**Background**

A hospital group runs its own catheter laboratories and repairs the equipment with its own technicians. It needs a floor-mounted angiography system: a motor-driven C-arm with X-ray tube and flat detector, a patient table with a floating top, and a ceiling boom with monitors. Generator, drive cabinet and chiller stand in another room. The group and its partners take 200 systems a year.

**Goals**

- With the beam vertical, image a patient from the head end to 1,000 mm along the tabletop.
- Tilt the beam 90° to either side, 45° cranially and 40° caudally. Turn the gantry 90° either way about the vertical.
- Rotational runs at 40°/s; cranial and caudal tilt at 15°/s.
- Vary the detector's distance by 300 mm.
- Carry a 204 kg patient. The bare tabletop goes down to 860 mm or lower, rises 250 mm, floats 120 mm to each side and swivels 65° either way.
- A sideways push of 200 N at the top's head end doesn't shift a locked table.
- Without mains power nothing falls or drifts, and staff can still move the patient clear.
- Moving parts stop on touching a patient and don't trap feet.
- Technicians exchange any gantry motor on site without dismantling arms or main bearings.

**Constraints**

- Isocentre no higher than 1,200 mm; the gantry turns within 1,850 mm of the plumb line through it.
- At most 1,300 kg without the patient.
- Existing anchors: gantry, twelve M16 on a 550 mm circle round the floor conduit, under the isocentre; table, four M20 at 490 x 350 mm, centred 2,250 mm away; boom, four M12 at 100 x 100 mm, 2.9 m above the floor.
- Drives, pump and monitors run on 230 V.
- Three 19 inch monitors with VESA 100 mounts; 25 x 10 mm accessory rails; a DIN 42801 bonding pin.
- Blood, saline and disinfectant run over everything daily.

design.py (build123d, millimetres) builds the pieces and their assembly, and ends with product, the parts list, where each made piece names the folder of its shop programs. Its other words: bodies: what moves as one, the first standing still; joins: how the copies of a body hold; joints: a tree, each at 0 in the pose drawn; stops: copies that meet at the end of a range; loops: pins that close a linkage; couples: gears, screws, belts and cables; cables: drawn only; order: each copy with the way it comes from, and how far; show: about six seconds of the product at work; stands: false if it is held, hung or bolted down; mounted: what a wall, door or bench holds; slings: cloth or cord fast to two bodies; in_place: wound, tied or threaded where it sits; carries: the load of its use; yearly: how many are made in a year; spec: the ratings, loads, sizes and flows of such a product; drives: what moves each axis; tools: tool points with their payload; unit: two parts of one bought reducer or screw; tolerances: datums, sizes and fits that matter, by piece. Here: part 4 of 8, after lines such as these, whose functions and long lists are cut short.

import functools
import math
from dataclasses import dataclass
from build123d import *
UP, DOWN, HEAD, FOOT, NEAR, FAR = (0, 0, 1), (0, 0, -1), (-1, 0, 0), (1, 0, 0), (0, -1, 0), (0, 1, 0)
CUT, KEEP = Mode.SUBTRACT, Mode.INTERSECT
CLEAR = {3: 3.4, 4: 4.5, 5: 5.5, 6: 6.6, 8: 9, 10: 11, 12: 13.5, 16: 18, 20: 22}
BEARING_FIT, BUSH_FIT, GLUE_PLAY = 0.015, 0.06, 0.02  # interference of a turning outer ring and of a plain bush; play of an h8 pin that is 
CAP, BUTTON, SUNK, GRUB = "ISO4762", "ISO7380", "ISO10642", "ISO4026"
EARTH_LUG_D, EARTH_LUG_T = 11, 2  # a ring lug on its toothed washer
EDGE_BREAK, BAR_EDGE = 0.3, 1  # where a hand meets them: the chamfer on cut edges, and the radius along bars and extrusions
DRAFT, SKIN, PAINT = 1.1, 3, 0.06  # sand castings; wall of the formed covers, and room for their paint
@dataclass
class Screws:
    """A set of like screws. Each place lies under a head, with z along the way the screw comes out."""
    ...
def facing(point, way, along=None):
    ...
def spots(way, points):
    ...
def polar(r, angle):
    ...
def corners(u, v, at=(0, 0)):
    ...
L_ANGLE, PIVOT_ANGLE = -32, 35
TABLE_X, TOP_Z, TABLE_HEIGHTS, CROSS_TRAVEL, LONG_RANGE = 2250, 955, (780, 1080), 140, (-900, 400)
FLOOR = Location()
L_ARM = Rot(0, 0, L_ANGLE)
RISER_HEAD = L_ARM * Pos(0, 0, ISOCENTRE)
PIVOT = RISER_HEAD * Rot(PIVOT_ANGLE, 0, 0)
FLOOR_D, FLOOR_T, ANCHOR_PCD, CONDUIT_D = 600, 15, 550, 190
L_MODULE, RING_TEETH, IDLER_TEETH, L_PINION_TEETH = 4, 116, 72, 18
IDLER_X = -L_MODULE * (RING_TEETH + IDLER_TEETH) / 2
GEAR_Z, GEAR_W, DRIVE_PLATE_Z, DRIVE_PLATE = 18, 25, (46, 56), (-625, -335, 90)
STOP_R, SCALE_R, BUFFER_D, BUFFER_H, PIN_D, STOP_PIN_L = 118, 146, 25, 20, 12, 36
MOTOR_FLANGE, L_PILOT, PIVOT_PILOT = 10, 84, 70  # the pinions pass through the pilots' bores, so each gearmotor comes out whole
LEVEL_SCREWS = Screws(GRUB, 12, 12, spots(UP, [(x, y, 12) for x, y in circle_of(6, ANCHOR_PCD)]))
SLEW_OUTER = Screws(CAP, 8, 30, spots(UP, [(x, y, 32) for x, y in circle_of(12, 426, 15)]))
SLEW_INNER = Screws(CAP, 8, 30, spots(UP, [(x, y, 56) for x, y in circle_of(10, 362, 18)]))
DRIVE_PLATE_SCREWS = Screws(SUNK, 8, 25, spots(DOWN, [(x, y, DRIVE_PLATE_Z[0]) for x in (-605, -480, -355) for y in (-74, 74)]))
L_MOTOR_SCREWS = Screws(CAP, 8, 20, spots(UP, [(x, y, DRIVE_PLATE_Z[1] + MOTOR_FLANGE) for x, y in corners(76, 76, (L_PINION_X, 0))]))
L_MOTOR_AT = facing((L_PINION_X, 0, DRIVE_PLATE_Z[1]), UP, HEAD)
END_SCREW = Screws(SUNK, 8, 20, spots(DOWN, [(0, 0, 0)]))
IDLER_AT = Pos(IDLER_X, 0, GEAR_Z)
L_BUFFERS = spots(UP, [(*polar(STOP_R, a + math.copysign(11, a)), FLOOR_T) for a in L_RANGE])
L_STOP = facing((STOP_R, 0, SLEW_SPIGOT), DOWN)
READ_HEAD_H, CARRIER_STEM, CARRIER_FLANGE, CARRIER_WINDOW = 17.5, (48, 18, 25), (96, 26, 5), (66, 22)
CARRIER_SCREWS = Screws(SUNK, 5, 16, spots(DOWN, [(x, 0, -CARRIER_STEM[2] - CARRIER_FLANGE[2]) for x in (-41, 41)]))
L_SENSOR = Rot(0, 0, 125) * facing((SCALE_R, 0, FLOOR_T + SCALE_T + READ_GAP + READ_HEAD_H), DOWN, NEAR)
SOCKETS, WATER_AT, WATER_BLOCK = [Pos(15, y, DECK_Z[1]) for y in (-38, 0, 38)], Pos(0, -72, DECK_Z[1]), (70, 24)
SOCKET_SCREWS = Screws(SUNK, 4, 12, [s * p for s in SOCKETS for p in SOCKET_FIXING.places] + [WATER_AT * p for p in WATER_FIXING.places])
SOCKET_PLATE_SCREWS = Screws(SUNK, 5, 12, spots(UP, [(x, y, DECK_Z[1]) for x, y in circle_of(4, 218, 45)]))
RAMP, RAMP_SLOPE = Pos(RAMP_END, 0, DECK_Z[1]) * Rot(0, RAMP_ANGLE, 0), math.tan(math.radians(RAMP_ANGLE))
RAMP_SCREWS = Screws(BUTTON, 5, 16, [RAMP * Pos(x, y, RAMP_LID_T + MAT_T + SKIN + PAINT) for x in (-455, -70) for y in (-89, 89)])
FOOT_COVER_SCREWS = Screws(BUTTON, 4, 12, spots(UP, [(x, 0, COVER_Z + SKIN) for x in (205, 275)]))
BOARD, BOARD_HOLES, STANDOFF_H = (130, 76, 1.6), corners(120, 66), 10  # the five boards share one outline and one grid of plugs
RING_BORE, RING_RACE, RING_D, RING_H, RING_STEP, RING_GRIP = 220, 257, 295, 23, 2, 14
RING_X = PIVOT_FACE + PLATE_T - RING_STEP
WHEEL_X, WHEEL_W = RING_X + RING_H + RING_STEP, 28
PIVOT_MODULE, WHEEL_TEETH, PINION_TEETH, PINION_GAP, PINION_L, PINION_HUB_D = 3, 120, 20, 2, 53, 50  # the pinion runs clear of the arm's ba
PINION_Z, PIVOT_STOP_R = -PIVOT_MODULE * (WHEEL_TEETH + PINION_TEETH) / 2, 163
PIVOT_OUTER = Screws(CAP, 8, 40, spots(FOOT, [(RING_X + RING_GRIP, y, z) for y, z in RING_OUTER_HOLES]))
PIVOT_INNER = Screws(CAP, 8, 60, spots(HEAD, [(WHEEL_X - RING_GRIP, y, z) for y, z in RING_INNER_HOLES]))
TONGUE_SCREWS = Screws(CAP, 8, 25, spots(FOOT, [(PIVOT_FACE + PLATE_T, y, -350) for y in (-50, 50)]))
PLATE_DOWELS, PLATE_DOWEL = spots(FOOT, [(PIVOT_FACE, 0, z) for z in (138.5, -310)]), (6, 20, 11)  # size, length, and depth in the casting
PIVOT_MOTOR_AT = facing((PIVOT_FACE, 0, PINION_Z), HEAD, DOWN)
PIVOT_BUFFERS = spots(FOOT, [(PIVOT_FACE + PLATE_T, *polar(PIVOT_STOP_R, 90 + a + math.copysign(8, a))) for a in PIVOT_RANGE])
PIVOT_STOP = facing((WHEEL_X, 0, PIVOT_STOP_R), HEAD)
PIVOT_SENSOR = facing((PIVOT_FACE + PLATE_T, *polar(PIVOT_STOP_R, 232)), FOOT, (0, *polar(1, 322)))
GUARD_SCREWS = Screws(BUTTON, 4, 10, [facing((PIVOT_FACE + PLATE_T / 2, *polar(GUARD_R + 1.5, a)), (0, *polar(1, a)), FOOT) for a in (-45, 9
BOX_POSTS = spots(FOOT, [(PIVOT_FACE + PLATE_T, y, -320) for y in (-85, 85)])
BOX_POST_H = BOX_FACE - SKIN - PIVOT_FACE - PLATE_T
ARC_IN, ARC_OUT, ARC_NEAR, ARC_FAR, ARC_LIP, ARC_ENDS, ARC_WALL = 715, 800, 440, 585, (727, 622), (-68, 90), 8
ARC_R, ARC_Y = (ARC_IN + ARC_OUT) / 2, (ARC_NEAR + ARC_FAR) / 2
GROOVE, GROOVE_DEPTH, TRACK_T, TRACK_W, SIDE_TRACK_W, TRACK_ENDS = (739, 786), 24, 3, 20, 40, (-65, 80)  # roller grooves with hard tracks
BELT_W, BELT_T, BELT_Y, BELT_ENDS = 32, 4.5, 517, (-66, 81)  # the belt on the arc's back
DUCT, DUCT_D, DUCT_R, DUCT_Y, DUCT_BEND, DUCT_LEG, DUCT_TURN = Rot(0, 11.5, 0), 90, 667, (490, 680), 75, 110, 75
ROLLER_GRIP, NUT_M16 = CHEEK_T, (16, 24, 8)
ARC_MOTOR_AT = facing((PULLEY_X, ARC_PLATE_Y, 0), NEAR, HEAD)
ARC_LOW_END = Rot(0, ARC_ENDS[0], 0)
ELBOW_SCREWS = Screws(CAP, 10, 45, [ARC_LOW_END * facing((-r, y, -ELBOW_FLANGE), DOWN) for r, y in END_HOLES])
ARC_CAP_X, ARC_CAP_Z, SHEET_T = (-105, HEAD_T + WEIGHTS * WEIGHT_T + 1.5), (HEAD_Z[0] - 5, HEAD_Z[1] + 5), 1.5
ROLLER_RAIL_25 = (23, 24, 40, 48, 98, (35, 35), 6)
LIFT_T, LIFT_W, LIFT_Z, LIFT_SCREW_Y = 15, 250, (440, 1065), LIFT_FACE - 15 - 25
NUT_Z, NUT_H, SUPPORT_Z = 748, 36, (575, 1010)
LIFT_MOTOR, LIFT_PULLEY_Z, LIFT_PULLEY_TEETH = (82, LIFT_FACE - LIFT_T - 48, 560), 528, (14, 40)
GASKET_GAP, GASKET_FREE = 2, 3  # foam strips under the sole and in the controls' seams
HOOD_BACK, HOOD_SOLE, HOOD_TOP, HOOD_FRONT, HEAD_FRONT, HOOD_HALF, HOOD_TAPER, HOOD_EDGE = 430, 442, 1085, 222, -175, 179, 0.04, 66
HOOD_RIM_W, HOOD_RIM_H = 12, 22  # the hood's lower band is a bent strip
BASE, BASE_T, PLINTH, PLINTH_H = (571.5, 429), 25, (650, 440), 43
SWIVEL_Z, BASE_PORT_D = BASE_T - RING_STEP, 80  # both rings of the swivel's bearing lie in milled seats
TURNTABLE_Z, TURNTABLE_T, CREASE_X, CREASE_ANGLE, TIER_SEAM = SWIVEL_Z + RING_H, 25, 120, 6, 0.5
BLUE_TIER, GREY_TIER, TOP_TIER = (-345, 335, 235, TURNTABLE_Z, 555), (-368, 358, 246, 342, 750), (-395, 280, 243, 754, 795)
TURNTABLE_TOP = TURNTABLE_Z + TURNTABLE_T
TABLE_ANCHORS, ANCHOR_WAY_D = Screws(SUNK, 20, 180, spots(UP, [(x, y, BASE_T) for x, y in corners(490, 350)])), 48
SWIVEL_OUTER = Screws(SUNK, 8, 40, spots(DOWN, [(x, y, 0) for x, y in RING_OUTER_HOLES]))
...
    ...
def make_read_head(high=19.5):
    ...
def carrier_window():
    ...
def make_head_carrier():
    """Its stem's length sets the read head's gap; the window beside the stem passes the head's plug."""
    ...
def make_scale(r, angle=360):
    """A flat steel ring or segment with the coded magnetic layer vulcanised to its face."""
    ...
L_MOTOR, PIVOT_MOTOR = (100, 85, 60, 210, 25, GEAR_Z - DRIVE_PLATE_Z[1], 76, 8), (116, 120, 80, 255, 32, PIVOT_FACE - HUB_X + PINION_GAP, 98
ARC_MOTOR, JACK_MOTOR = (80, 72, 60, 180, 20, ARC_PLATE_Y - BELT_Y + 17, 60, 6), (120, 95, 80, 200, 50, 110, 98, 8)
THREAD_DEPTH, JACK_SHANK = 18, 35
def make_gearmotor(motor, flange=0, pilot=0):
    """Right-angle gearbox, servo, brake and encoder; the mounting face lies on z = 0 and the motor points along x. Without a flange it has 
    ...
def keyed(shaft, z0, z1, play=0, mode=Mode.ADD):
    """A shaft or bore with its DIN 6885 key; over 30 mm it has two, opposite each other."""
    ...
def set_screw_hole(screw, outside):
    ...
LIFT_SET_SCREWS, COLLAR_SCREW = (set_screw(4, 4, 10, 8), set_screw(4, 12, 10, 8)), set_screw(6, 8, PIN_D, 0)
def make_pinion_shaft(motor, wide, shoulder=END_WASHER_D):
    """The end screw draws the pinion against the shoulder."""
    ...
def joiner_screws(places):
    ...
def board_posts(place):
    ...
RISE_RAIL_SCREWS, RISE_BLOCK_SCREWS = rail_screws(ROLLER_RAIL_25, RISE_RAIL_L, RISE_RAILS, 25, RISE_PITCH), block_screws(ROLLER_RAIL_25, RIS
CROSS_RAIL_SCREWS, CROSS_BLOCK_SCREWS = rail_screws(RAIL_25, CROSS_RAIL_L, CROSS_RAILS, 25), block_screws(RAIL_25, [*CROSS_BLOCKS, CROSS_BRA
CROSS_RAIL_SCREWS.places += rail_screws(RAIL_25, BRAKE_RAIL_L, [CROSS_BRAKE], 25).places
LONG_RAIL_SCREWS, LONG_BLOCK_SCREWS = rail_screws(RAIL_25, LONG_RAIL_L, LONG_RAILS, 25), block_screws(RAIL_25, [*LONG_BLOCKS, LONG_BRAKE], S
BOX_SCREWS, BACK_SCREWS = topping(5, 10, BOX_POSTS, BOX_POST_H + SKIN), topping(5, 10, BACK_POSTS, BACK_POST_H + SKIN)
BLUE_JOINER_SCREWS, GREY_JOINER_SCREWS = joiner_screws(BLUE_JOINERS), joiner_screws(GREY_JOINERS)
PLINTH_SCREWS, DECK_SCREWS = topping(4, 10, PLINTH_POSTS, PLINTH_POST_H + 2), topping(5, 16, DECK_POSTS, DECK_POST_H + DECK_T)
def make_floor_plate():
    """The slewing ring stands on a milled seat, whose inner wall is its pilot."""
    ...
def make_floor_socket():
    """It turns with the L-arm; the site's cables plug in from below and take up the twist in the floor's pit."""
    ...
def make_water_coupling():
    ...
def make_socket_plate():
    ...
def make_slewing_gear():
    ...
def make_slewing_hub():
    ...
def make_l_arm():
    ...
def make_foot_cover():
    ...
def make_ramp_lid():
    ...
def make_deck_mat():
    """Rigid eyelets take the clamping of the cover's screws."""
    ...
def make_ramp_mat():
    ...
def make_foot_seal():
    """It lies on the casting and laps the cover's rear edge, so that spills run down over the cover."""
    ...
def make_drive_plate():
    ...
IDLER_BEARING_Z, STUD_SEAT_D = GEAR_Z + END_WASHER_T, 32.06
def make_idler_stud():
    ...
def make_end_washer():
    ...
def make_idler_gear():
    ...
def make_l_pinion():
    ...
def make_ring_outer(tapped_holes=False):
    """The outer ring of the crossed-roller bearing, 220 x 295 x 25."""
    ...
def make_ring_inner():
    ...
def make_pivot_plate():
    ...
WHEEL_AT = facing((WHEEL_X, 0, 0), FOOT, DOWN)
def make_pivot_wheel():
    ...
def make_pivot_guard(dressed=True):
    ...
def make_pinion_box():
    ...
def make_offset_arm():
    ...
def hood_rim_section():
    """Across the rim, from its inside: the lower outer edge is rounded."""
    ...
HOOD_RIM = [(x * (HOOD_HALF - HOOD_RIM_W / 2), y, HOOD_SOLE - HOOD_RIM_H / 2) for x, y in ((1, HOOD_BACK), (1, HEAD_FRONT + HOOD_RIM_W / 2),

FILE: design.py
def make_hood_rim():
    with BuildPart() as rim:
        with BuildLine() as path:
            FilletPolyline(*HOOD_RIM[0], radius=HOOD_RIM[1])
        with BuildSketch(side(HOOD_BACK)):
            add(Pos(HOOD_RIM[0][0][::2]) * hood_rim_section())
        sweep(path=path.line)
    return rim.part


def hood_bumper_section():
    low = HOOD_SOLE - HOOD_RIM_H - 4
    return outline((HOOD_BACK, low), (HOOD_BACK + 34, low, 5), (HOOD_BACK + 22, low + 28, 8), (HOOD_BACK, low + 40))


def make_hood_bumper():
    with BuildPart() as bumper:
        extrude(Plane.YZ * hood_bumper_section(), HOOD_HALF - 8, both=True)
    return bumper.part


@functools.cache
def make_key():
    with BuildPart() as key:
        with BuildSketch():
            Ellipse(42, 22)
        extrude(amount=3)
        block(-0.5, 0.5, -25, 25, 2, 3, CUT)
    return key.part


# ---- Table
def make_table_base():
    with BuildPart() as base:
        extrude(oblong(-BASE[0] / 2, BASE[0] / 2, -BASE[1] / 2, BASE[1] / 2, 20), BASE_T)
        rod(BASE_PORT_D, 0, BASE_T, mode=CUT)
        seat(RING_BORE / 2 - 3, RING_D / 2 + 0.03, SWIVEL_Z, BASE_T)
        clearance(TABLE_ANCHORS, BASE_T)
        clearance(SWIVEL_OUTER, BASE_T)
        tapped(SECTOR_SCREWS, through=SECTOR_T + BASE_T)
        tapped(studs(4, 8, PLINTH_POSTS))
    return base.part


def make_table_socket():
    """A surface-mounted housing; the site's plug goes into its head end, and the table's harness leaves its foot end."""
    with BuildPart() as socket:
        extrude(oblong(-50, 50, -20, 20, 5), 6)
        extrude(oblong(-35, 35, -20, 20, 5), 48)
        rod(30, 0, 3, [facing((-35, 0, 30), HEAD)])
        clearance(moved(TABLE_SOCKET.inverse(), TABLE_SOCKET_SCREWS), 6)
    return socket.part


def make_plinth():
    (x, y), t, low = (v / 2 for v in PLINTH), 2, 1
    with BuildPart() as plinth:
        extrude(side(0) * strip([(x, low), (x, PLINTH_H), (-x, PLINTH_H), (-x, low)], t, t), y - 2 * t, both=True)
        extrude(Plane.YZ * strip([(y, low), (y, PLINTH_H), (-y, PLINTH_H), (-y, low)], t, t), x - 2 * t, both=True)
        rod(2 * LOCK_R + SECTOR_W + 6, 0, PLINTH_H, mode=CUT)
        rod(ANCHOR_WAY_D, 0, 30, TABLE_ANCHORS.places, CUT)
        clearance(PLINTH_SCREWS, t)
    return plinth.part


def make_index_sector():
    with BuildPart() as sector:
        revolve(Rot(0, 0, LOCK_ANGLE - SECTOR_HALF) * Plane.XZ.location * oblong(LOCK_R - SECTOR_W / 2, LOCK_R + SECTOR_W / 2, BASE_T, BASE_T + SECTOR_T), Axis.Z, 2 * SECTOR_HALF)
        rod(INDEX_BUSH_D, 0, SECTOR_T, INDEX_BUSHES, CUT)
        clearance(SECTOR_SCREWS, SECTOR_T)
    return sector.part


def make_index_bush():
    bore, outer = PIN_D / 2 + 0.01, (INDEX_BUSH_D + BEARING_FIT * 2) / 2
    with BuildPart() as bush:
        turned((bore - SECTOR_T * LOCK_TAPER, 0), (outer - 0.5, 0), (outer, 1), (outer, SECTOR_T), (bore, SECTOR_T))
    return bush.part


def make_lock_case():
    """Its M20 nose is screwed through the turntable; a spring throws the bolt, the coil or the Bowden cable draws it, and a switch reports that it is home."""
    with BuildPart() as case:
        turned((0, -TURNTABLE_T), (10, -TURNTABLE_T), (10, 0), (20, 0), (20, 70, 2), (0, 70))
        extrude(hexagon(41), 8)
        rod(PIN_D + 0.02, -TURNTABLE_T, 20, mode=CUT)
        rod(20.1, 20, 40 + LOCK_STROKE, mode=CUT)
    return case.part


def make_lock_bolt():
    mouth, deep = BASE_T + SECTOR_T - TURNTABLE_TOP, LOCK_STROKE - 2
    with BuildPart() as bolt:
        turned((0, mouth - deep), (PIN_D / 2 - deep * LOCK_TAPER, mouth - deep), (PIN_D / 2, mouth), (PIN_D / 2, 20), (10, 20), (10, 40), (0, 40))
    return bolt.part


def make_release_knob():
    return panel_part((11, 0), (11, 4), (5, 4), (5, 16), (16, 18), (16, 28, 4), (0, 29))


def make_foot_socket():
    """It is drawn with the footswitch's plug in it."""
    return panel_part((11, 0), (11, 4), (9, 4), (9, 36), (5, 44), (0, 44))


def make_bonding_stud():
    """The 6 mm pin of DIN 42801."""
    return panel_part((11, 0), (11, 4), (3, 4), (3, 19, 1), (0, 19))


def make_footswitch():
    """One pedal for fluoroscopy and one to record; the beam is on only while a pedal is held down."""
    with BuildPart() as switch:
        extrude(oblong(-115, 115, -75, 75, 20), 12)
        for x in (-58, 58):
            extrude(Plane.YZ.offset(x) * outline((-62, 12), (62, 12), (62, 20, 4), (-62, 38, 6)), 42, both=True)
    return switch.part


def tier_half(tier, inset=0):
    """The near half of a tier's plan, from the head end to the foot end: the side turns in at the crease."""
    head, foot, half = tier[:3]
    lean = math.tan(math.radians(CREASE_ANGLE))
    return [(head + inset, -TIER_SEAM / 2), (head + inset, inset - half), (CREASE_X, inset - half), (foot - inset, inset - half + lean * (foot - inset - CREASE_X)), (foot - inset, -TIER_SEAM / 2)]


TIER_CORNER = 14


def tier_plate(tier):
    """A plate that fills the tier."""
    half = [(*p, TIER_CORNER + 4) if k != 1 else p for k, p in enumerate(tier_half(tier, SHEET_T)[1:-1])]
    half[1] = (half[1][0] - 4, half[1][1] + 0.5)
    half[0], half[2] = (half[0][0], half[0][1] + 0.5, half[0][2]), (half[2][0], half[2][1] + 1, half[2][2])
    return outline(*half, *[(x, -y, *r) for x, y, *r in half[::-1]])


def tier_plan(tier, inset):
    half = [(*p, TIER_CORNER + SHEET_T - inset) for p in tier_half(tier, inset)[1:-1]]
    return outline(*half, *[(x, -y, r) for x, y, r in half[::-1]])


def make_pedestal_lip():
    with BuildPart() as lip:
        with BuildSketch(Plane.XY.offset(HEAD_PLATE_TOP)):
            add(tier_plan(TOP_TIER, 0))
            add(tier_plan(TOP_TIER, LIP_W), mode=CUT)
        extrude(amount=LIP_TOP - HEAD_PLATE_TOP)
        for drain in DRAINS:
            extrude(drain * oblong(-15, 15, -DRAIN[0] / 2, DRAIN[0] / 2), DRAIN[1], mode=CUT)
    return lip.part


def tier_cover(tier, far, dressed, *screws):
    with BuildPart() as cover:
        extrude(Plane.XY.offset(tier[3]) * strip(tier_half(tier), SHEET_T, TIER_CORNER), tier[4] - tier[3])
        if dressed:
            chamfer((cut_edges(cover.part, Axis.Z, *tier[3:]) + cut_edges(cover.part, Axis.Y, -TIER_SEAM / 2)).filter_by(lambda edge: abs(edge.length - SHEET_T) > 0.01), EDGE_BREAK)
        for row in screws:
            clearance(row, SHEET_T)
        if far:
            mirror(about=Plane.XZ, mode=Mode.REPLACE)
    return cover.part


def make_joiner():
    with BuildPart() as joiner:
        extrude(Plane.XY.offset(-SHEET_T) * oblong(-30, 30, -15, 15, 4), -JOINER_T)
        tapped(joiner_screws([FLOOR]), through=SHEET_T + JOINER_T)
    return joiner.part


def make_blue_cover_near(dressed=True):
    return tier_cover(BLUE_TIER, False, dressed, BLUE_SCREWS, BLUE_JOINER_SCREWS)


def make_blue_cover_far(dressed=True):
    with BuildPart() as cover:
        add(tier_cover(BLUE_TIER, True, dressed, BLUE_SCREWS, BLUE_JOINER_SCREWS))
        rod(16.5, -SHEET_T, 0, [RELEASE_KNOB, FOOT_SOCKET, BONDING_STUD], CUT)
    return cover.part


def make_grey_cover_near(dressed=True):
    return tier_cover(GREY_TIER, False, dressed, GREY_SCREWS, GREY_JOINER_SCREWS)


def make_grey_cover_far(dressed=True):
    return tier_cover(GREY_TIER, True, dressed, GREY_SCREWS, GREY_JOINER_SCREWS)


def make_top_cover_near(dressed=True):
    return tier_cover(TOP_TIER, False, dressed, TIER_SCREWS)


def make_top_cover_far(dressed=True):
    return tier_cover(TOP_TIER, True, dressed, TIER_SCREWS)


def make_turntable():
    with BuildPart() as plate:
        extrude(Plane.XY.offset(TURNTABLE_Z) * tier_plate(BLUE_TIER), TURNTABLE_T)
        chamfer(cut_edges(plate.part, Axis.Z, TURNTABLE_Z), EDGE_BREAK)
        rod(PORT_D, -TURNTABLE_T, 0, [TABLE_PORT], CUT)
        extrude(SWIVEL_SENSOR * carrier_window(), -TURNTABLE_T, mode=CUT)
        rod(BIG_PIN_D, 0, TURNTABLE_T, [SWIVEL_STOP], CUT)
        rod(ANCHOR_WAY_D, 0, TURNTABLE_TOP, TABLE_ANCHORS.places, CUT)
        seat(RING_BORE / 2 - 0.03, RING_D / 2 + 2.5, TURNTABLE_Z + RING_STEP, TURNTABLE_Z)
        for screws in (SWIVEL_INNER, COLUMN_SCREWS, JACK_SCREWS, studs(20, TURNTABLE_T, [LOCK_AT, PROP_AT])):
            tapped(screws, through=45)
        for screws in (BLUE_SCREWS, TURNTABLE_EARTH, TABLE_SOCKET_SCREWS, moved(SWIVEL_SENSOR, CARRIER_SCREWS), studs(3, 6, board_posts(TABLE_BOARD))):
            tapped(screws)
    return plate.part


def make_column_foot():
    with BuildPart() as foot:
        with BuildSketch(Plane.XY.offset(TURNTABLE_TOP)):
            add(oblong(COLUMN_X - 145, COLUMN_X + 115, -145, 145, 15))
            add(oblong(COLUMN_X - 70, COLUMN_X + 70, -70, 70, 15), mode=CUT)
        extrude(amount=COLUMN_FOOT_T)
        clearance(COLUMN_SCREWS, COLUMN_FOOT_T)
    return foot.part


COLUMN_PORT, PORT_D, GROOVE_PLAY, BLOCK_PLAY = facing((COLUMN_X + COLUMN / 2, 45, 190), FOOT), 40, 0.06, 0.3


def make_column():
    low, square = TURNTABLE_TOP + COLUMN_FOOT_T, lambda half, r: oblong(COLUMN_X - half, COLUMN_X + half, -half, half, r)
    groove = (ROLLER_RAIL_25[0] + GROOVE_PLAY) / 2
    with BuildPart() as column:
        extrude(Plane.XY.offset(low) * square(COLUMN / 2, COLUMN_R), COLUMN_Z - low)
        extrude(Plane.XY.offset(low) * square(COLUMN / 2 - COLUMN_WALL, COLUMN_R - COLUMN_WALL), COLUMN_Z - low, mode=CUT)
        for x, y, _ in (rail.position for rail in RISE_RAILS):
            block(x - groove, x + groove, y, 2 * y, low, COLUMN_Z, CUT)
        rod(PORT_D, -COLUMN_WALL, 0, [COLUMN_PORT], CUT)
        tapped(RISE_RAIL_SCREWS, through=30)
    return column.part


def make_jack_screw():
    shoulder, end = JACK_MOTOR[5], 556 - TURNTABLE_TOP
    with BuildPart() as screw:
        rod(32, shoulder, end)
        rod(44, end, end + 5)
        keyed(20, shoulder - JACK_SHANK + 1, shoulder)
    return screw.part


def make_table_prop():
    with BuildPart() as prop:
        rod(PROP_D, *PROP_Z)
    return prop.part


def block_groove(x):
    """Each block is pushed against the wall that takes the patient's overhang before its screws are tightened."""
    half = (ROLLER_RAIL_25[3] + BLOCK_PLAY) / 2
    return oblong(x - half, x + half, 250, 482, 10)


def side_plate(s):
    with BuildPart() as plate:
        extrude(side(s * SIDE_Y) * outline((COLUMN_X - 80, 272, 10), (COLUMN_X + 80, 272, 15), (JACK_X + 55, 352, 20), (160, HEAD_PLATE_Z), (-275, HEAD_PLATE_Z), (-275, 560, 30)), -s * SIDE_T)
        for x in RISE_X:
            extrude(side(s * SIDE_Y) * block_groove(x), -s * RAIL_SUNK, mode=CUT)
        clearance(RISE_BLOCK_SCREWS, SIDE_T, sink=SIDE_T)
        clearance(YOKE_SCREWS, SIDE_T)
        tapped(HEAD_PLATE_SCREWS)
    return plate.part


def make_side_plate_near():
    return side_plate(-1)


def make_side_plate_far():
    return side_plate(1)


def make_yoke():
    with BuildPart() as yoke:
        block(JACK_X - YOKE_W / 2, JACK_X + YOKE_W / 2, -SIDE_Y, SIDE_Y - SHIM_T, *YOKE_Z)
        rod(50, *YOKE_Z, [Pos(JACK_X, 0)], CUT)
        rod(CLEAR[PROP_D], 0, PROP_Z[1], [PROP_AT], CUT)
        tapped(YOKE_SCREWS)
        tapped(JACK_NUT_SCREWS)
    return yoke.part


def make_yoke_shim():
    with BuildPart() as shim:
        extrude(side(SIDE_Y) * oblong(JACK_X - YOKE_W / 2, JACK_X + YOKE_W / 2, *YOKE_Z, 2), SHIM_T)
        clearance(YOKE_SCREWS, SIDE_T + SHIM_T)
    return shim.part


HEAD_CABLE, HEAD_CABLE_D = (COLUMN_X, 0), 50  # the membrane that seals the gland round the cables isn't drawn


def make_head_plate():
    with BuildPart() as plate:
        with BuildSketch(Plane.XY.offset(HEAD_PLATE_Z)):
            add(tier_plate(TOP_TIER))
            with Locations(HEAD_CABLE):
                Circle(HEAD_CABLE_D / 2, mode=CUT)
        extrude(amount=HEAD_PLATE_T)
        clearance(HEAD_PLATE_SCREWS, HEAD_PLATE_T, sink=HEAD_PLATE_T)
        for screws in (CROSS_RAIL_SCREWS, HEAD_EARTH, studs(10, 10, CROSS_BUFFERS), studs(5, 8, DECK_POSTS)):
            tapped(screws, through=40)
        tapped(TIER_SCREWS)
    return plate.part


def make_cover_deck():
    with BuildPart() as deck:
        with BuildSketch(Plane.XY.offset(GREY_TIER[4])):
            add(tier_plate(GREY_TIER))
            add(oblong(*DECK_WINDOW, 10), mode=CUT)
        extrude(amount=-DECK_T)
        chamfer(cut_edges(deck.part, Axis.Z, GREY_TIER[4]), EDGE_BREAK)
        clearance(DECK_SCREWS, DECK_T)
        tapped(GREY_SCREWS)
    return deck.part


def make_deck_kerb():
    """It keeps what runs down the top cover from the deck's window."""
    with BuildPart() as kerb:
        with BuildSketch(Plane.XY.offset(GREY_TIER[4])):
            add(offset(oblong(*DECK_WINDOW, 10), 2 + KERB[0], mode=Mode.PRIVATE))
            add(offset(oblong(*DECK_WINDOW, 10), 2, mode=Mode.PRIVATE), mode=CUT)
        extrude(amount=KERB[1])
    return kerb.part


def make_saddle():
    with BuildPart() as saddle:
        with BuildSketch(Plane.XY.offset(SADDLE_Z)):
            add(oblong(CROSS_X[0] - 45, CROSS_X[1] + 45, -LONG_Y - 30, LONG_Y + 30, 12))
            add(oblong(SADDLE_X - 35, SADDLE_X + 35, -STOP_Y - 22, STOP_Y + 22, 15))
        extrude(amount=SADDLE_T)
        clearance(CROSS_BLOCK_SCREWS, SADDLE_T, sink=SADDLE_T)
        clearance(LONG_BLOCK_SCREWS, SADDLE_T, sink=SADDLE_T)
        rod(BIG_PIN_D, -1, SADDLE_T, [CROSS_STOP, *LONG_STOPS], CUT)
        rod(SADDLE_PORT_D, -SADDLE_T, 0, [SADDLE_PORT], CUT)
        for screws in (sensor_screws(CROSS_SENSOR, LONG_SENSOR), TROUGH_SCREWS, SADDLE_EARTH):
            tapped(screws)
    return saddle.part


def make_chain_trough():
    x0, x1, y0, y1 = TROUGH
    with BuildPart() as trough:
        extrude(Plane.YZ.offset(x0) * strip([(y0, SADDLE_TOP + TROUGH_H), (y0, SADDLE_TOP), (y1, SADDLE_TOP), (y1, SADDLE_TOP + TROUGH_H)], TROUGH_T, TROUGH_T), x1 - x0)
        clearance(TROUGH_SCREWS, TROUGH_T)
    return trough.part


def beam_section(s):
    return outline(*[(s * y, z, BAR_EDGE) for y, z in ((FRAME_HALF, FRAME_LOW), (FRAME_HALF, FRAME_Z + FRAME_T), (LONG_Y - 35, FRAME_Z + FRAME_T), (LONG_Y - 35, FRAME_Z), (FRAME_HALF - 10, FRAME_Z), (FRAME_HALF - 10, FRAME_LOW))])


def frame_beam(s):
    with BuildPart() as beam:
        extrude(Plane.YZ.offset(FRAME_X[0]) * beam_section(s), FRAME_X[1] - FRAME_X[0])
        tapped(LONG_RAIL_SCREWS, through=40)
        tapped(studs(10, 10, LONG_BUFFERS), through=FRAME_T)
        tapped(SIDE_RAIL_SCREWS, through=52)
        tapped(OUTRIGGER_SCREWS, through=27)
        tapped(BEAM_EARTH)
        rod(10.5, -FRAME_T, 0, TOP_SCREWS.places, CUT)
        clearance(END_BAR_SCREWS, 10)
    return beam.part


def make_frame_beam_near():
    return frame_beam(-1)


def make_frame_beam_far():
    return frame_beam(1)


def make_end_bar():
    with BuildPart() as bar:
        extrude(side(0) * oblong(-10, 10, FRAME_Z - 35, FRAME_Z, BAR_EDGE), FRAME_HALF - 10, both=True)
        tapped(moved(Pos(-END_BAR_X[0], 0), END_BAR_SCREWS))
    return bar.part


def top_plan(inset=0):
    (x0, x1), (a, b), (h0, h1, h2) = TOP_X, TOP_STEPS, (h - inset for h in TOP_HALVES)
    half = [(x0 + inset, -h0, 70), (a - 30, -h0, 40), (a + 20, -h1, 40), (b - 40, -h1, 40), (b + 20, -h2, 40), (x1 - inset, -h2, 25)]
    return outline(*half, *[(x, -y, r) for x, y, r in half[::-1]])


def make_tabletop():
    with BuildPart() as top:
        extrude(Plane.XY.offset(FRAME_Z + FRAME_T) * top_plan(), TOP_Z - FRAME_Z - FRAME_T)
        fillet(top.faces().sort_by(Axis.Z)[0].edges(), 6)
        tapped(TOP_SCREWS)
        tapped(studs(5, 8, [CHAIN_POST]))
    return top.part


def make_mattress():
    with BuildPart() as mattress:
        extrude(Plane.XY.offset(TOP_Z) * top_plan(2), MATTRESS_T)
        fillet(mattress.faces().sort_by(Axis.Z)[-1].edges(), 14)
    return mattress.part


def rail_bar(ends, *sides):
    """A flat bar at the side rails' height, between two x and two y."""
    extrude(Plane.YZ.offset(ends[0]) * oblong(*sorted(sides), SIDE_RAIL_Z - SIDE_RAIL[1] / 2, SIDE_RAIL_Z + SIDE_RAIL[1] / 2, BAR_EDGE), ends[1] - ends[0])


def side_rail(s):
    with BuildPart() as rail:
        rail_bar(SIDE_RAIL_X, s * SIDE_RAIL_Y, s * (SIDE_RAIL_Y + SIDE_RAIL[0]))
        clearance(SIDE_RAIL_SCREWS, SIDE_RAIL[0])
        clearance(RAIL_TIP_SCREWS, SIDE_RAIL[0])
    return rail.part


def make_side_rail():
    return side_rail(-1)


def make_outrigger():
    reach = SHORT_POST_H + SIDE_RAIL[0] + OUTRIGGER_T
    with BuildPart() as bar:
        rail_bar(OUTRIGGER_X, -FRAME_HALF, -FRAME_HALF - OUTRIGGER_T)
        tapped(RAIL_TIP_SCREWS, through=reach)
        clearance(SIDE_RAIL_SCREWS, reach)
        clearance(OUTRIGGER_SCREWS, OUTRIGGER_T)
        tapped(RAIL_EARTH)
    return bar.part


def make_rail_post():
    return make_sleeve(18, CLEAR[8], 0, SIDE_RAIL_Y - FRAME_HALF)


def make_short_post():
    return make_sleeve(18, CLEAR[8], 0, SHORT_POST_H)


# ---- Tableside controls
RAIL_AT = (-SIDE_RAIL_Y - SIDE_RAIL[0] - CONTROL_Y, SIDE_RAIL_Z - CONTROL_Z)
CLAMP_SCREW = Screws(CAP, 6, 16, [Pos(0, RAIL_AT[0] + SIDE_RAIL[0] / 2, RAIL_AT[1] + SIDE_RAIL[1] / 2 + 16)])
BOSS_SCREWS = Screws(SUNK, 5, 25, spots(DOWN, [(0, y, -10) for y in (-BOSS_Y, BOSS_Y)]))
CONTROL_BOARD = Pos(0, 0, SKIN + STANDOFF_H)


def clamps(length):
    return [Pos(s * (length / 2 - CLAMP_INSET), 0) for s in (-1, 1)]


def on_clamps(length, screws):
    return Screws(screws.kind, screws.d, screws.length, [clamp * p for clamp in clamps(length) for p in screws.places])


def bosses(length):
    return [clamp * Pos(0, y, SKIN) for clamp in clamps(length) for y in (-BOSS_Y, BOSS_Y)]


def make_boss():
    """Bonded under a lid; a screw from below draws lid, tray and clamp together."""
    with BuildPart() as boss:
        rod(BOSS_D, 0, CONTROL_H - 2 * SKIN)
        tapped(moved(Pos(0, BOSS_Y, -SKIN), BOSS_SCREWS))
    return boss.part


def make_rail_clamp():
    """It slides over the 25 x 10 rail from its end, and its lips pass the rail's posts."""
    y, z = RAIL_AT
    low, top, far = z - SIDE_RAIL[1] / 2, z + SIDE_RAIL[1] / 2 + 0.5, y + SIDE_RAIL[0] + 0.5
    with BuildPart() as clamp:
        extrude(Plane.YZ * outline((-48, -PAINT), (-44, -10, 4), (y - 4, -10, 10), (far + 6, low - 10, 6), (far + 6, low + 3), (far, low + 3), (far, low), (y, low), (y, top), (far, top), (far, top - 3.5), (far + 6, top - 3.5), (far + 6, top + 12, 4), (y - 12, top + 12, 8), (y - 12, -PAINT, 4)), CLAMP_T / 2, both=True)
        tapped(CLAMP_SCREW, through=16)
        clearance(BOSS_SCREWS, 10)
    return clamp.part


def control_plan(length):
    return lambda i: oblong(i - length / 2, length / 2 - i, i - CONTROL_DEPTH / 2, CONTROL_DEPTH / 2 - i, 42 - i)


def control_tray_body(length, wall=0):
    return cup(Plane((0, 0, CONTROL_SEAM), x_dir=HEAD, z_dir=DOWN), control_plan(length), CONTROL_SEAM, TRAY_DRAFT, 14, wall)


def control_lid_body(length, wall=0):
    return cup(Plane.XY.offset(CONTROL_SEAM + GASKET_GAP), control_plan(length), CONTROL_H - CONTROL_SEAM - GASKET_GAP, 22, 14, wall)


def make_gasket(length):
    """Drawn at its free height; the lid squeezes it by a third."""
    low = CONTROL_SEAM + (GASKET_GAP - GASKET_FREE) / 2
    with BuildPart() as gasket:
        extrude(Plane.XY.offset(low) * control_plan(length)(0.2), GASKET_FREE)
        extrude(Plane.XY.offset(low) * control_plan(length)(SKIN), GASKET_FREE, mode=CUT)
    return gasket.part


CONTROL_PORT_D, CONTROL_PORTS = 11, [Pos(x, CONTROL_DEPTH / 2, CONTROL_SEAM) * Rot(-TRAY_DRAFT, 0, 0) * facing((0, PAINT, -34), FAR) for x in (-70, 70)]


def control_tray(length, ports):
    with BuildPart() as tray:
        shell(functools.partial(control_tray_body, length))
        rod(CLEAR[3], -SKIN, 0, board_posts(CONTROL_BOARD), CUT)
        rod(CLEAR[BOSS_SCREWS.d], -SKIN, 0, bosses(length), CUT)
        rod(CONTROL_PORT_D, -2 * SKIN, 0, ports, CUT)
    return tray.part


def make_stick_tray():
    return control_tray(STICK_BOX_L, CONTROL_PORTS)


def make_panel_tray():
    return control_tray(PANEL_L, CONTROL_PORTS[:1])


def make_stick_lid():
    with BuildPart() as lid:
        shell(functools.partial(control_lid_body, STICK_BOX_L))
        rod(16.5, -2 * SKIN, 0, [*STICKS, PAN_GRIP], CUT)
        rod(6.5, -SKIN, 0, GUARD_FEET, CUT)
    return lid.part


def make_panel_lid():
    with BuildPart() as lid:
        shell(functools.partial(control_lid_body, PANEL_L))
        rod(16.5, -2 * SKIN, 0, [*KNOBS, STOP_BUTTON], CUT)
        rod(9, -2 * SKIN, 0, [KEYPAD_PORT], CUT)
    return lid.part


def panel_part(*head):
    """A control that sits in a 16 mm hole, with its head through corners (radius, z)."""
    with BuildPart() as part:
        turned((0, -26), (8, -26), (8, 0), *head)
    return part.part


def make_joystick():
    return panel_part((19, 0), (19, 5), (9, 18), (13, 24), (15, 44, 5), (0, 46))


def make_pan_grip():
    return panel_part((20, 0), (20, 6), (17, 12), (19, 58), (34, 68), (37, 90, 8), (0, 94))


def make_panel_knob():
    return panel_part((50, 0), (48, 5), (26, 22), (16, 26), (13, 42), (18, 50), (18, 68, 4), (0, 70))


def make_stop_button():
    return panel_part((12, 0), (12, 6), (8, 6), (8, 11), (16, 11), (16, 19, 4), (0, 21))

def make_keypad():
    with BuildPart() as keypad:
        with BuildSketch():
            with GridLocations(KEYPAD_PITCH, 0, 2, 1):
                SlotOverall(66, 22)
        extrude(amount=3)
    return keypad.part


def tray_studs(length):
    """Two places on a tray's slanted front."""
    z = CONTROL_SEAM / 2
    y = (CONTROL_SEAM - z) * math.tan(math.radians(TRAY_DRAFT)) - CONTROL_DEPTH / 2
    return [facing((s * (length / 2 - 90), y, z), (0, *polar(1, 180 + TRAY_DRAFT)), FOOT) for s in (-1, 1)]


@functools.cache
def make_tray_stud():
    with BuildPart() as stud:
        turned((0, 0), (6, 0), (5.5, 2.5, 1.5), (0, 2.5))
    return stud.part


def bent(d, points, radius, bore=0):
    with BuildPart() as part:
        with BuildLine() as path:
            FilletPolyline(*points, radius=radius)
        with BuildSketch(Plane(points[0], z_dir=Vector(points[1]) - Vector(points[0]))):
            Circle(d / 2)
            if bore:
                Circle(bore / 2, mode=CUT)
        sweep(path=path.line)
    return part.part


HOOP = [(-HOOP_R, 0, -10), (-HOOP_R, 0, HOOP_H), (HOOP_R, 0, HOOP_H), (HOOP_R, 0, -10)], HOOP_R - 6
GUARD_WIRE = [(x, 0, z) for x, z in ((-GUARD_HALF, -10), (-GUARD_HALF, 48), (-95, 48), (-62, 14), (2, 14), (30, 48), (GUARD_HALF, 48), (GUARD_HALF, -10))], 14
HANDLE = [(s * HANDLE_HALF, BEAM_Y, z) for s, z in zip((-1, -1, 1, 1), (*HANDLE_Z[::-1], *HANDLE_Z))], HANDLE_BEND


def make_hoop():
    return bent(WIRE_D, *HOOP)


def make_front_guard():
    return bent(WIRE_D, *GUARD_WIRE)


# ---- Monitor boom
def make_monitor():
    w, deep, h = MONITOR
    with BuildPart() as monitor:
        extrude(side(0) * oblong(-w / 2, w / 2, MONITOR_Z - h / 2, MONITOR_Z + h / 2, 5), -30)
        extrude(side(30) * oblong(25 - w / 2, w / 2 - 25, MONITOR_Z - h / 2 + 25, MONITOR_Z + h / 2 - 25, 20), 30 - deep, taper=20)
        extrude(side(0) * screen_outline(), -4, mode=CUT)
        tapped(Screws(CAP, 4, 12, MONITOR_SCREWS.places[4:8]))  # VESA 100
    return monitor.part


def screen_outline():
    return oblong(-188, 188, MONITOR_Z - 150, MONITOR_Z + 150)


def make_screen():
    with BuildPart() as screen:
        extrude(side(2) * screen_outline(), -2)
    return screen.part


def make_vesa_plate():
    with BuildPart() as plate:
        extrude(side(MONITOR[1]) * oblong(-62, 62, BEAM_Z - 62, BEAM_Z + 62, 10), -VESA_T)
        clearance(MONITOR_SCREWS, VESA_T)
    return plate.part


def make_monitor_beam():
    section = lambda i, r: Plane.YZ * oblong(BEAM_Y - BEAM[0] / 2 + i, BEAM_Y + BEAM[0] / 2 - i, BEAM_Z - BEAM[1] / 2 + i, BEAM_Z + BEAM[1] / 2 - i, r)
    with BuildPart() as beam:
        extrude(section(0, 4), HANDLE_HALF - HANDLE_D / 2, both=True)
        extrude(section(2, 2), HANDLE_HALF, both=True, mode=CUT)
    return beam.part


def make_handle():
    return bent(HANDLE_D, *HANDLE, bore=HANDLE_D - 4)


STEM_Z = (BEAM_Z - BEAM[1] / 2, DROP_Z[0] + 60)


def make_stem():
    return make_sleeve(STEM_D, STEM_D - 8, *STEM_Z)


BOOM_PORT = Pos(BOOM_L - 90, 0, BOOM_TOP)


def make_drop_tube():
    return make_sleeve(DROP_D, DROP_D - 2 * DROP_WALL, *DROP_Z)


def make_stub():
    return make_sleeve(DROP_D, DROP_D - 2 * DROP_WALL, -COLLAR_T - STUB_H, -COLLAR_T)


def make_ceiling_flange():
    with BuildPart() as flange:
        extrude(Plane.XY.offset(-COLLAR_T - STUB_H) * oblong(-65, 65, -65, 65, 12), -12)
        rod(13.5, -400, 0, [Pos(p) for p in corners(100, 100)], CUT)
        rod(50, -400, 0, mode=CUT)
    return flange.part


def make_spindle():
    r, plug = JOURNAL_D / 2 - 0.02, PLUG_D / 2
    with BuildPart() as spindle:
        turned((0, -30), (plug - 1, -30), (plug, -29), (plug, -COLLAR_T), (DROP_D / 2 - 1, -COLLAR_T), (DROP_D / 2 - 1, 0), (r, 0), (r, JOURNAL_L - 1), (r - 1, JOURNAL_L), (0, JOURNAL_L))
        turned((0, -30), (SPINDLE_BORE / 2 + 2, -30), (SPINDLE_BORE / 2, -28), (SPINDLE_BORE / 2, JOURNAL_L), (0, JOURNAL_L), mode=CUT)
        tapped(RETAINER_SCREWS)
    return spindle.part


def make_retainer():
    """It carries the weight on one bush's flange, and its lug meets the stop pin."""
    with BuildPart() as retainer:
        with BuildSketch(Plane.XY.offset(JOURNAL_L)):
            Circle(RETAINER_D / 2)
            add(oblong(0, BOOM_PIN_R + 5, -LUG_W / 2, LUG_W / 2, 2))
            Circle(SPINDLE_BORE / 2, mode=CUT)
        extrude(amount=RETAINER_T)
        clearance(RETAINER_SCREWS, RETAINER_T)
        tapped(RETAINER_EARTH, through=EARTH_LUG_T + RETAINER_T)
    return retainer.part


def make_bush():
    bore, outer = JOURNAL_D / 2 + 0.02, (BUSH_D + BUSH_FIT) / 2
    with BuildPart() as bush:
        turned((bore, -BUSH_FLANGE), (RETAINER_D / 2, -BUSH_FLANGE), (RETAINER_D / 2, 0), (outer, 0), (outer, 30), (bore, 30))
    return bush.part


def make_wave_washer():
    low, high, pitch = -WAVE_PRESS, WAVE_H + WAVE_PRESS - WAVE_T, 38
    crests = [(k * pitch / 2, low if k % 2 else high) for k in range(-2, 3)]
    with BuildPart() as washer:
        with BuildSketch(Plane.XZ):
            with BuildLine():
                for rise in (0, WAVE_T):
                    Spline(*[(x, z + rise) for x, z in crests], tangents=[(1, 0)] * len(crests))
                for x, z in crests[::4]:
                    Line((x, z), (x, z + WAVE_T))
            make_face()
        extrude(amount=RETAINER_D / 2, both=True)
        rod(RETAINER_D - 2, -WAVE_H, 2 * WAVE_H, mode=KEEP)
        rod(JOURNAL_D + 1, -WAVE_H, 2 * WAVE_H, mode=CUT)
    return washer.part


def make_eye_bush():
    bore, outer = EYE_D / 2, (EYE_BUSH_D + BUSH_FIT) / 2
    with BuildPart() as bush:
        turned((bore, -ARM_T - 0.5), (outer - 0.3, -ARM_T - 0.5), (outer, -ARM_T), (outer, 0), (11, 0), (11, EYE_FLANGE), (bore, EYE_FLANGE))
    return bush.part


def make_shoulder_screw():
    with BuildPart() as screw:
        turned((0, -SHOULDER_L - 16), (4.4, -SHOULDER_L - 16), (5, -SHOULDER_L - 15.4), (5, -SHOULDER_L), (PIN_D / 2 - 0.01, -SHOULDER_L), (PIN_D / 2 - 0.01, 0), (9, 0), (9, 8), (8, 9), (0, 9))
        extrude(Plane.XY.offset(9) * hexagon(6), -5, mode=CUT)
    return screw.part


def make_lock_nut():
    with BuildPart() as nut:
        add(make_nut(10, 16, 8.4))
        turned((5, 8.4), (7.5, 8.4), (6.4, 11.4), (5, 11.4))
    return nut.part


def knuckle_plan():
    half, end = KNUCKLE_W / 2, KNUCKLE_REACH + 20
    return outline((-half, -half, half - 0.5), (end, -half), (end, half), (-half, half, half - 0.5))


def knuckle_fork():
    """The pocket for the eyes of the link and the gas springs."""
    return oblong(KNUCKLE_REACH - 28, KNUCKLE_REACH + 45, -31, 31, 11)


def lift_slot():
    """In x and z. Its ends meet the pin at the ends of the lift."""
    play = math.degrees((LIFT_SLOT_W - PIN_D) / 2 / LIFT_STOP_R)
    with BuildSketch() as slot:
        SlotArc(CenterArc((KNUCKLE_REACH, PIN_TOP), LIFT_STOP_R, LIFT_STOP_ANGLE - BOOM_LIFT[1] + play, BOOM_LIFT[1] - BOOM_LIFT[0] - 2 * play, mode=Mode.PRIVATE), LIFT_SLOT_W)
    return slot.sketch


def make_knuckle():
    half = KNUCKLE_W / 2
    with BuildPart() as knuckle:
        extrude(knuckle_plan(), KNUCKLE_H)
        rod(BUSH_D, 0, KNUCKLE_H, mode=CUT)
        rod(BOOM_PIN_D, -BOOM_PIN_DEPTH - 1, 0, BOOM_STOPS, CUT)
        set_screw_hole(PIN_SET_SCREW, KNUCKLE_H)
        tapped(HEAD_KNUCKLE_EARTH)
        tapped(DROP_KNUCKLE_EARTH)
        extrude(knuckle_fork(), FORK_H, mode=CUT)
        extrude(side(0) * lift_slot(), half, both=True, mode=CUT)
        rod(PIN_D, -half, half, spots(FAR, [(KNUCKLE_REACH, 0, z) for z in (PIN_TOP, PIN_TOP - PIN_RISE)]), CUT)
    return knuckle.part


def boom_arm_half(far, dressed):
    half, t, top = ARM_HALF, ARM_T, BOOM_TOP
    with BuildPart() as arm:
        extrude(Plane.YZ.offset(-60) * strip([(0, top), (-half - t, top), (-half - t, -120)], t, t), BOOM_L + 120)
        extrude(side(0) * outline((14, top + 1), (14, top - 4 * t), (-45, top - 4 * t, 15), (-45, -104, 30), (BOOM_L + 50, -84, 50), (BOOM_L + 50, top - 4 * t, 45), (BOOM_L - 14, top - 4 * t), (BOOM_L - 14, top + 1)), 60, both=True, mode=KEEP)
        if dressed:
            chamfer(cut_edges(arm.part, Axis.Y, -half, -half - t).filter_by(Axis.Z, reverse=True), EDGE_BREAK)
        rod(EYE_BUSH_D, -t, 0, EYE_BUSHES[0], CUT)
        rod(PIN_D, -60, 60, spots(FAR, [(STRUT_X, 0, 0), LIFT_STOP.position]), CUT)
        rod(BOOM_PORT_D, -t, 0, [BOOM_PORT], CUT)
        if far:
            mirror(about=Plane.XZ, mode=Mode.REPLACE)
        else:
            tapped(ARM_EARTH, through=EARTH_LUG_T + t)
    return arm.part


def make_boom_arm_near(dressed=True):
    return boom_arm_half(False, dressed)


def make_boom_arm_far(dressed=True):
    return boom_arm_half(True, dressed)


def make_boom_link(dressed=True):
    with BuildPart() as link:
        with BuildSketch(side(0)):
            SlotCenterPoint((BOOM_L / 2, 0), (0, 0), 32)
        extrude(amount=EYE_W / 2, both=True)
        if dressed:
            chamfer(cut_edges(link.part, Axis.Y, -EYE_W / 2, EYE_W / 2), EDGE_BREAK)
        rod(EYE_D, -EYE_W, EYE_W, spots(FAR, [(x, 0, 0) for x in (0, BOOM_L)]), CUT)
    return link.part


def make_link_spacer():
    return make_sleeve(18, PIN_D + 0.2, -SPACER_L / 2, SPACER_L / 2)


def make_shaft_collar():
    with BuildPart() as collar:
        add(make_sleeve(22, PIN_D, -6, 6))
        set_screw_hole(COLLAR_SCREW, 1)
    return collar.part


def strut_eye(z):
    rod(26, -EYE_W / 2, EYE_W / 2, [facing((0, 0, z), FOOT)])
    rod(EYE_D, -EYE_W, EYE_W, [facing((0, 0, z), FOOT)], CUT)


def make_strut_cylinder():
    with BuildPart() as cylinder:
        rod(10, 8, 40)
        rod(28, 40, 290)
        rod(14.1, 60, 290, mode=CUT)
        strut_eye(0)
    return cylinder.part


def make_strut_rod():
    with BuildPart() as part:
        rod(14, 150, STRUT_L - 30)
        rod(10, STRUT_L - 30, STRUT_L - 8)
        strut_eye(STRUT_L)
    return part.part


# ---- Places in the assembly
PINION_TURN = 180 / PINION_TEETH + PIVOT_ANGLE * WHEEL_TEETH / PINION_TEETH
TRACK_PLACES = [[Pos(0, ARC_Y + s * ((ARC_FAR - ARC_NEAR) / 2 - inside)) for s in (-1, 1)] for inside in (GROOVE_DEPTH - TRACK_T / 2, GROOVE_DEPTH - TRACK_T - TRACK_W / 2)]
LIFT_NUT_AT, JACK_NUT_AT = Pos(0, LIFT_SCREW_Y, NUT_Z - NUT_H / 2), Pos(JACK_X, 0, YOKE_Z[0])
BUSHES = [FLOOR, Pos(0, 0, KNUCKLE_H) * Rot(180, 0, 0)]
LINK_PIN, ARM_PIN = facing((KNUCKLE_REACH, -40, PIN_TOP - PIN_RISE), FAR), facing((KNUCKLE_REACH, -SHOULDER_L / 2, PIN_TOP), NEAR)
ARM_PIN_NUT = ARM_PIN * Pos(0, 0, -SHOULDER_L) * Rot(180, 0, 0)
DUCT_WAY = tuple(Plane(DUCT).x_dir)
ALONG_END = tuple(-Plane(ARC_LOW_END).z_dir)
L_PINION_AT, PIVOT_PINION_AT = L_MOTOR_AT * Pos(0, 0, L_MOTOR[5]), PIVOT_MOTOR_AT * Rot(0, 0, PINION_TURN) * Pos(0, 0, PIVOT_MOTOR[5])
ARC_PULLEY_AT, LIFT_PULLEYS = ARC_MOTOR_AT * Pos(0, 0, ARC_MOTOR[5] - BELT_W - 2), [Pos(x, y, LIFT_PULLEY_Z) for x, y in (LIFT_MOTOR[:2], (0, LIFT_SCREW_Y))]
ROLLER_NUT = Pos(0, 0, -ROLLER_GRIP - NUT_M16[2])
INNER_SPACERS, OUTER_SPACERS = ([LINK_PIN * Pos(0, 0, 40 + s * y) for s in (-1, 1)] for y in (STRUT_Y / 2, STRUT_Y))
STRUT_COLLARS = [facing((STRUT_X, s * (STRUT_Y + t * (EYE_W + 0.1)), 0), FAR, UP) for s in (-1, 1) for t in (-1, 1)]
COLLAR_SCREWS = Screws(GRUB, COLLAR_SCREW.d, COLLAR_SCREW.length, [p * COLLAR_SCREW.places[0] for p in STRUT_COLLARS])
BOARD_NUTS = [p * Pos(0, 0, -SKIN - PAINT - 2.4) for p in board_posts(CONTROL_BOARD)]
L_MOTOR_WAY = [(0, 0, 45), (197, 0, 0), (0, 0, 200)]
ELBOW_SCREW_WAY = [tuple(Vector(ALONG_END) * (ELBOW_SCREWS.length + 3)), (0, 0, -200)]
BOTH_SIDES = [FLOOR, Pos(0, 0, 2 * SIDE_RAIL_Z) * Rot(180, 0, 0)]
FAR_COVER_NUTS = [p * Pos(0, 0, -SHEET_T - 8) for p in (RELEASE_KNOB, FOOT_SOCKET, BONDING_STUD)]
BOOM_EARTH = Screws(BUTTON, 5, RETAINER_EARTH.length, [frame * screw.places[0] for frame, screw in ((SPINDLE_HIGH, RETAINER_EARTH), (BOOM_HEAD, HEAD_KNUCKLE_EARTH), (KNUCKLE, DROP_KNUCKLE_EARTH), (SPINDLE_LOW, RETAINER_EARTH))])
BOOM_LUGS = [*BOOM_EARTH.places[:3], BOOM * ARM_EARTH.places[0], BOOM_EARTH.places[3]]


def copies(piece, frame, places):
    return [frame * place * piece for place in places]


if __name__ == "__main__":
    assembly = Compound(children=[
        make_floor_plate(),  # Floor plate-1
        *set_of(FLOOR, LEVEL_SCREWS),  # Levelling screw
        make_slewing_gear(),  # Slewing ring gear-1
        L_ARM * make_slewing_hub(),  # Slewing ring hub-1
        *set_of(FLOOR, SLEW_OUTER),  # Slewing gear screw
        *copies(make_buffer(), FLOOR, L_BUFFERS),  # L-arm buffer
        Pos(0, 0, FLOOR_T) * make_scale(SCALE_R),  # L-arm scale-1
        L_ARM * make_l_arm(),  # L-arm-1
        L_ARM * L_STOP * Pos(0, 0, -STOP_PIN_L / 2) * make_dowel(PIN_D, STOP_PIN_L),  # L-arm stop pin-1
        L_ARM * L_SENSOR * make_read_head(READ_HEAD_H),  # L-arm encoder head-1
        *set_of(L_ARM, sensor_screws(L_SENSOR)),  # Sensor screw
        L_ARM * L_SENSOR * make_head_carrier(),  # Head carrier
        *set_of(L_ARM * L_SENSOR, CARRIER_SCREWS),  # Carrier screw
        L_ARM * make_drive_plate(),  # Drive plate-1
        L_ARM * Pos(IDLER_X, 0) * make_idler_stud(),  # Idler stud-1
        *set_of(L_ARM, DRIVE_PLATE_SCREWS),  # Drive plate screw
        L_ARM * Pos(IDLER_X, 0, GEAR_Z) * Rot(0, 0, 180 / IDLER_TEETH) * make_idler_gear(),  # Idler gear-1
        L_ARM * Pos(IDLER_X, 0, IDLER_BEARING_Z) * make_sleeve(52, 33.7, 0, 15),  # Idler bearing outer-1
        L_ARM * Pos(IDLER_X, 0, IDLER_BEARING_Z) * make_sleeve(33.6, 25, 0, 15),  # Idler bearing inner-1
        L_ARM * IDLER_AT * make_end_washer(),  # Idler washer-1
        *set_of(L_ARM * IDLER_AT, END_SCREW),  # Idler screw
        *set_of(L_ARM, SLEW_INNER),  # Slewing hub screw
        L_ARM * L_MOTOR_AT * make_gearmotor(L_MOTOR, MOTOR_FLANGE, L_PILOT),  # L-arm gearmotor-1
        L_ARM * L_MOTOR_AT * make_pinion_shaft(L_MOTOR, GEAR_W),  # L-arm gearmotor shaft-1
        L_ARM * L_PINION_AT * make_l_pinion(),  # L-arm pinion-1
        L_ARM * L_PINION_AT * make_end_washer(),  # L-arm pinion washer-1
        *set_of(L_ARM * L_PINION_AT, END_SCREW),  # L-arm pinion screw
        *set_of(L_ARM, L_MOTOR_SCREWS),  # L-arm gearmotor screw
        L_ARM * make_socket_plate(),  # Socket plate-1
        *copies(make_floor_socket(), L_ARM, SOCKETS),  # Floor socket
        L_ARM * WATER_AT * make_water_coupling(),  # Water coupling-1
        *set_of(L_ARM, SOCKET_SCREWS),  # Floor socket screw
        *set_of(L_ARM, SOCKET_PLATE_SCREWS),  # Socket plate screw
        L_ARM * RAMP * make_ramp_lid(),  # Ramp lid-1
        L_ARM * make_deck_mat(),  # Deck mat-1
        L_ARM * RAMP * make_ramp_mat(),  # Ramp mat-1
        L_ARM * make_foot_seal(),  # Foot cover seal-1
        L_ARM * make_foot_cover(),  # Foot cover-1
        *set_of(L_ARM, FOOT_COVER_SCREWS),  # Foot cover screw
        *set_of(L_ARM, RAMP_SCREWS),  # Ramp screw
        RISER_HEAD * make_pivot_plate(),  # Pivot plate-1
        *copies(make_dowel(*PLATE_DOWEL[:2]), RISER_HEAD, [p * Pos(0, 0, -PLATE_DOWEL[2]) for p in PLATE_DOWELS]),  # Pivot plate dowel
        *set_of(RISER_HEAD, TONGUE_SCREWS),  # Pivot plate screw
        *copies(make_buffer(), RISER_HEAD, PIVOT_BUFFERS),  # Pivot buffer
        RISER_HEAD * PIVOT_SENSOR * make_read_head(),  # Pivot encoder head-1
        *set_of(RISER_HEAD, sensor_screws(PIVOT_SENSOR)),  # Sensor screw
        RISER_HEAD * facing((RING_X, 0, 0), FOOT) * make_ring_outer(),  # Pivot bearing outer-1
        PIVOT * facing((RING_X, 0, 0), FOOT) * make_ring_inner(),  # Pivot bearing inner-1
        *set_of(RISER_HEAD, PIVOT_OUTER),  # Pivot bearing screw
        RISER_HEAD * make_pivot_guard(),  # Pivot guard-1
        *set_of(RISER_HEAD, GUARD_SCREWS),  # Pivot guard screw
        *copies(make_post(5, BOX_POST_H, 8, 10), RISER_HEAD, BOX_POSTS),  # Pinion box post
        RISER_HEAD * make_pinion_box(),  # Pinion box-1
        *set_of(RISER_HEAD, BOX_SCREWS),  # Pinion box screw
        PIVOT * WHEEL_AT * make_pivot_wheel(),  # Pivot wheel-1
        PIVOT * PIVOT_STOP * Pos(0, 0, -STOP_PIN_L / 2) * make_dowel(PIN_D, STOP_PIN_L),  # Pivot stop pin-1
        PIVOT * facing((WHEEL_X, 0, 0), HEAD, UP) * Rot(0, 0, 20) * make_scale(PIVOT_STOP_R, 320),  # Pivot scale-1
        PIVOT * make_offset_arm(),  # Offset arm-1
        *set_of(PIVOT, PIVOT_INNER),  # Offset arm screw
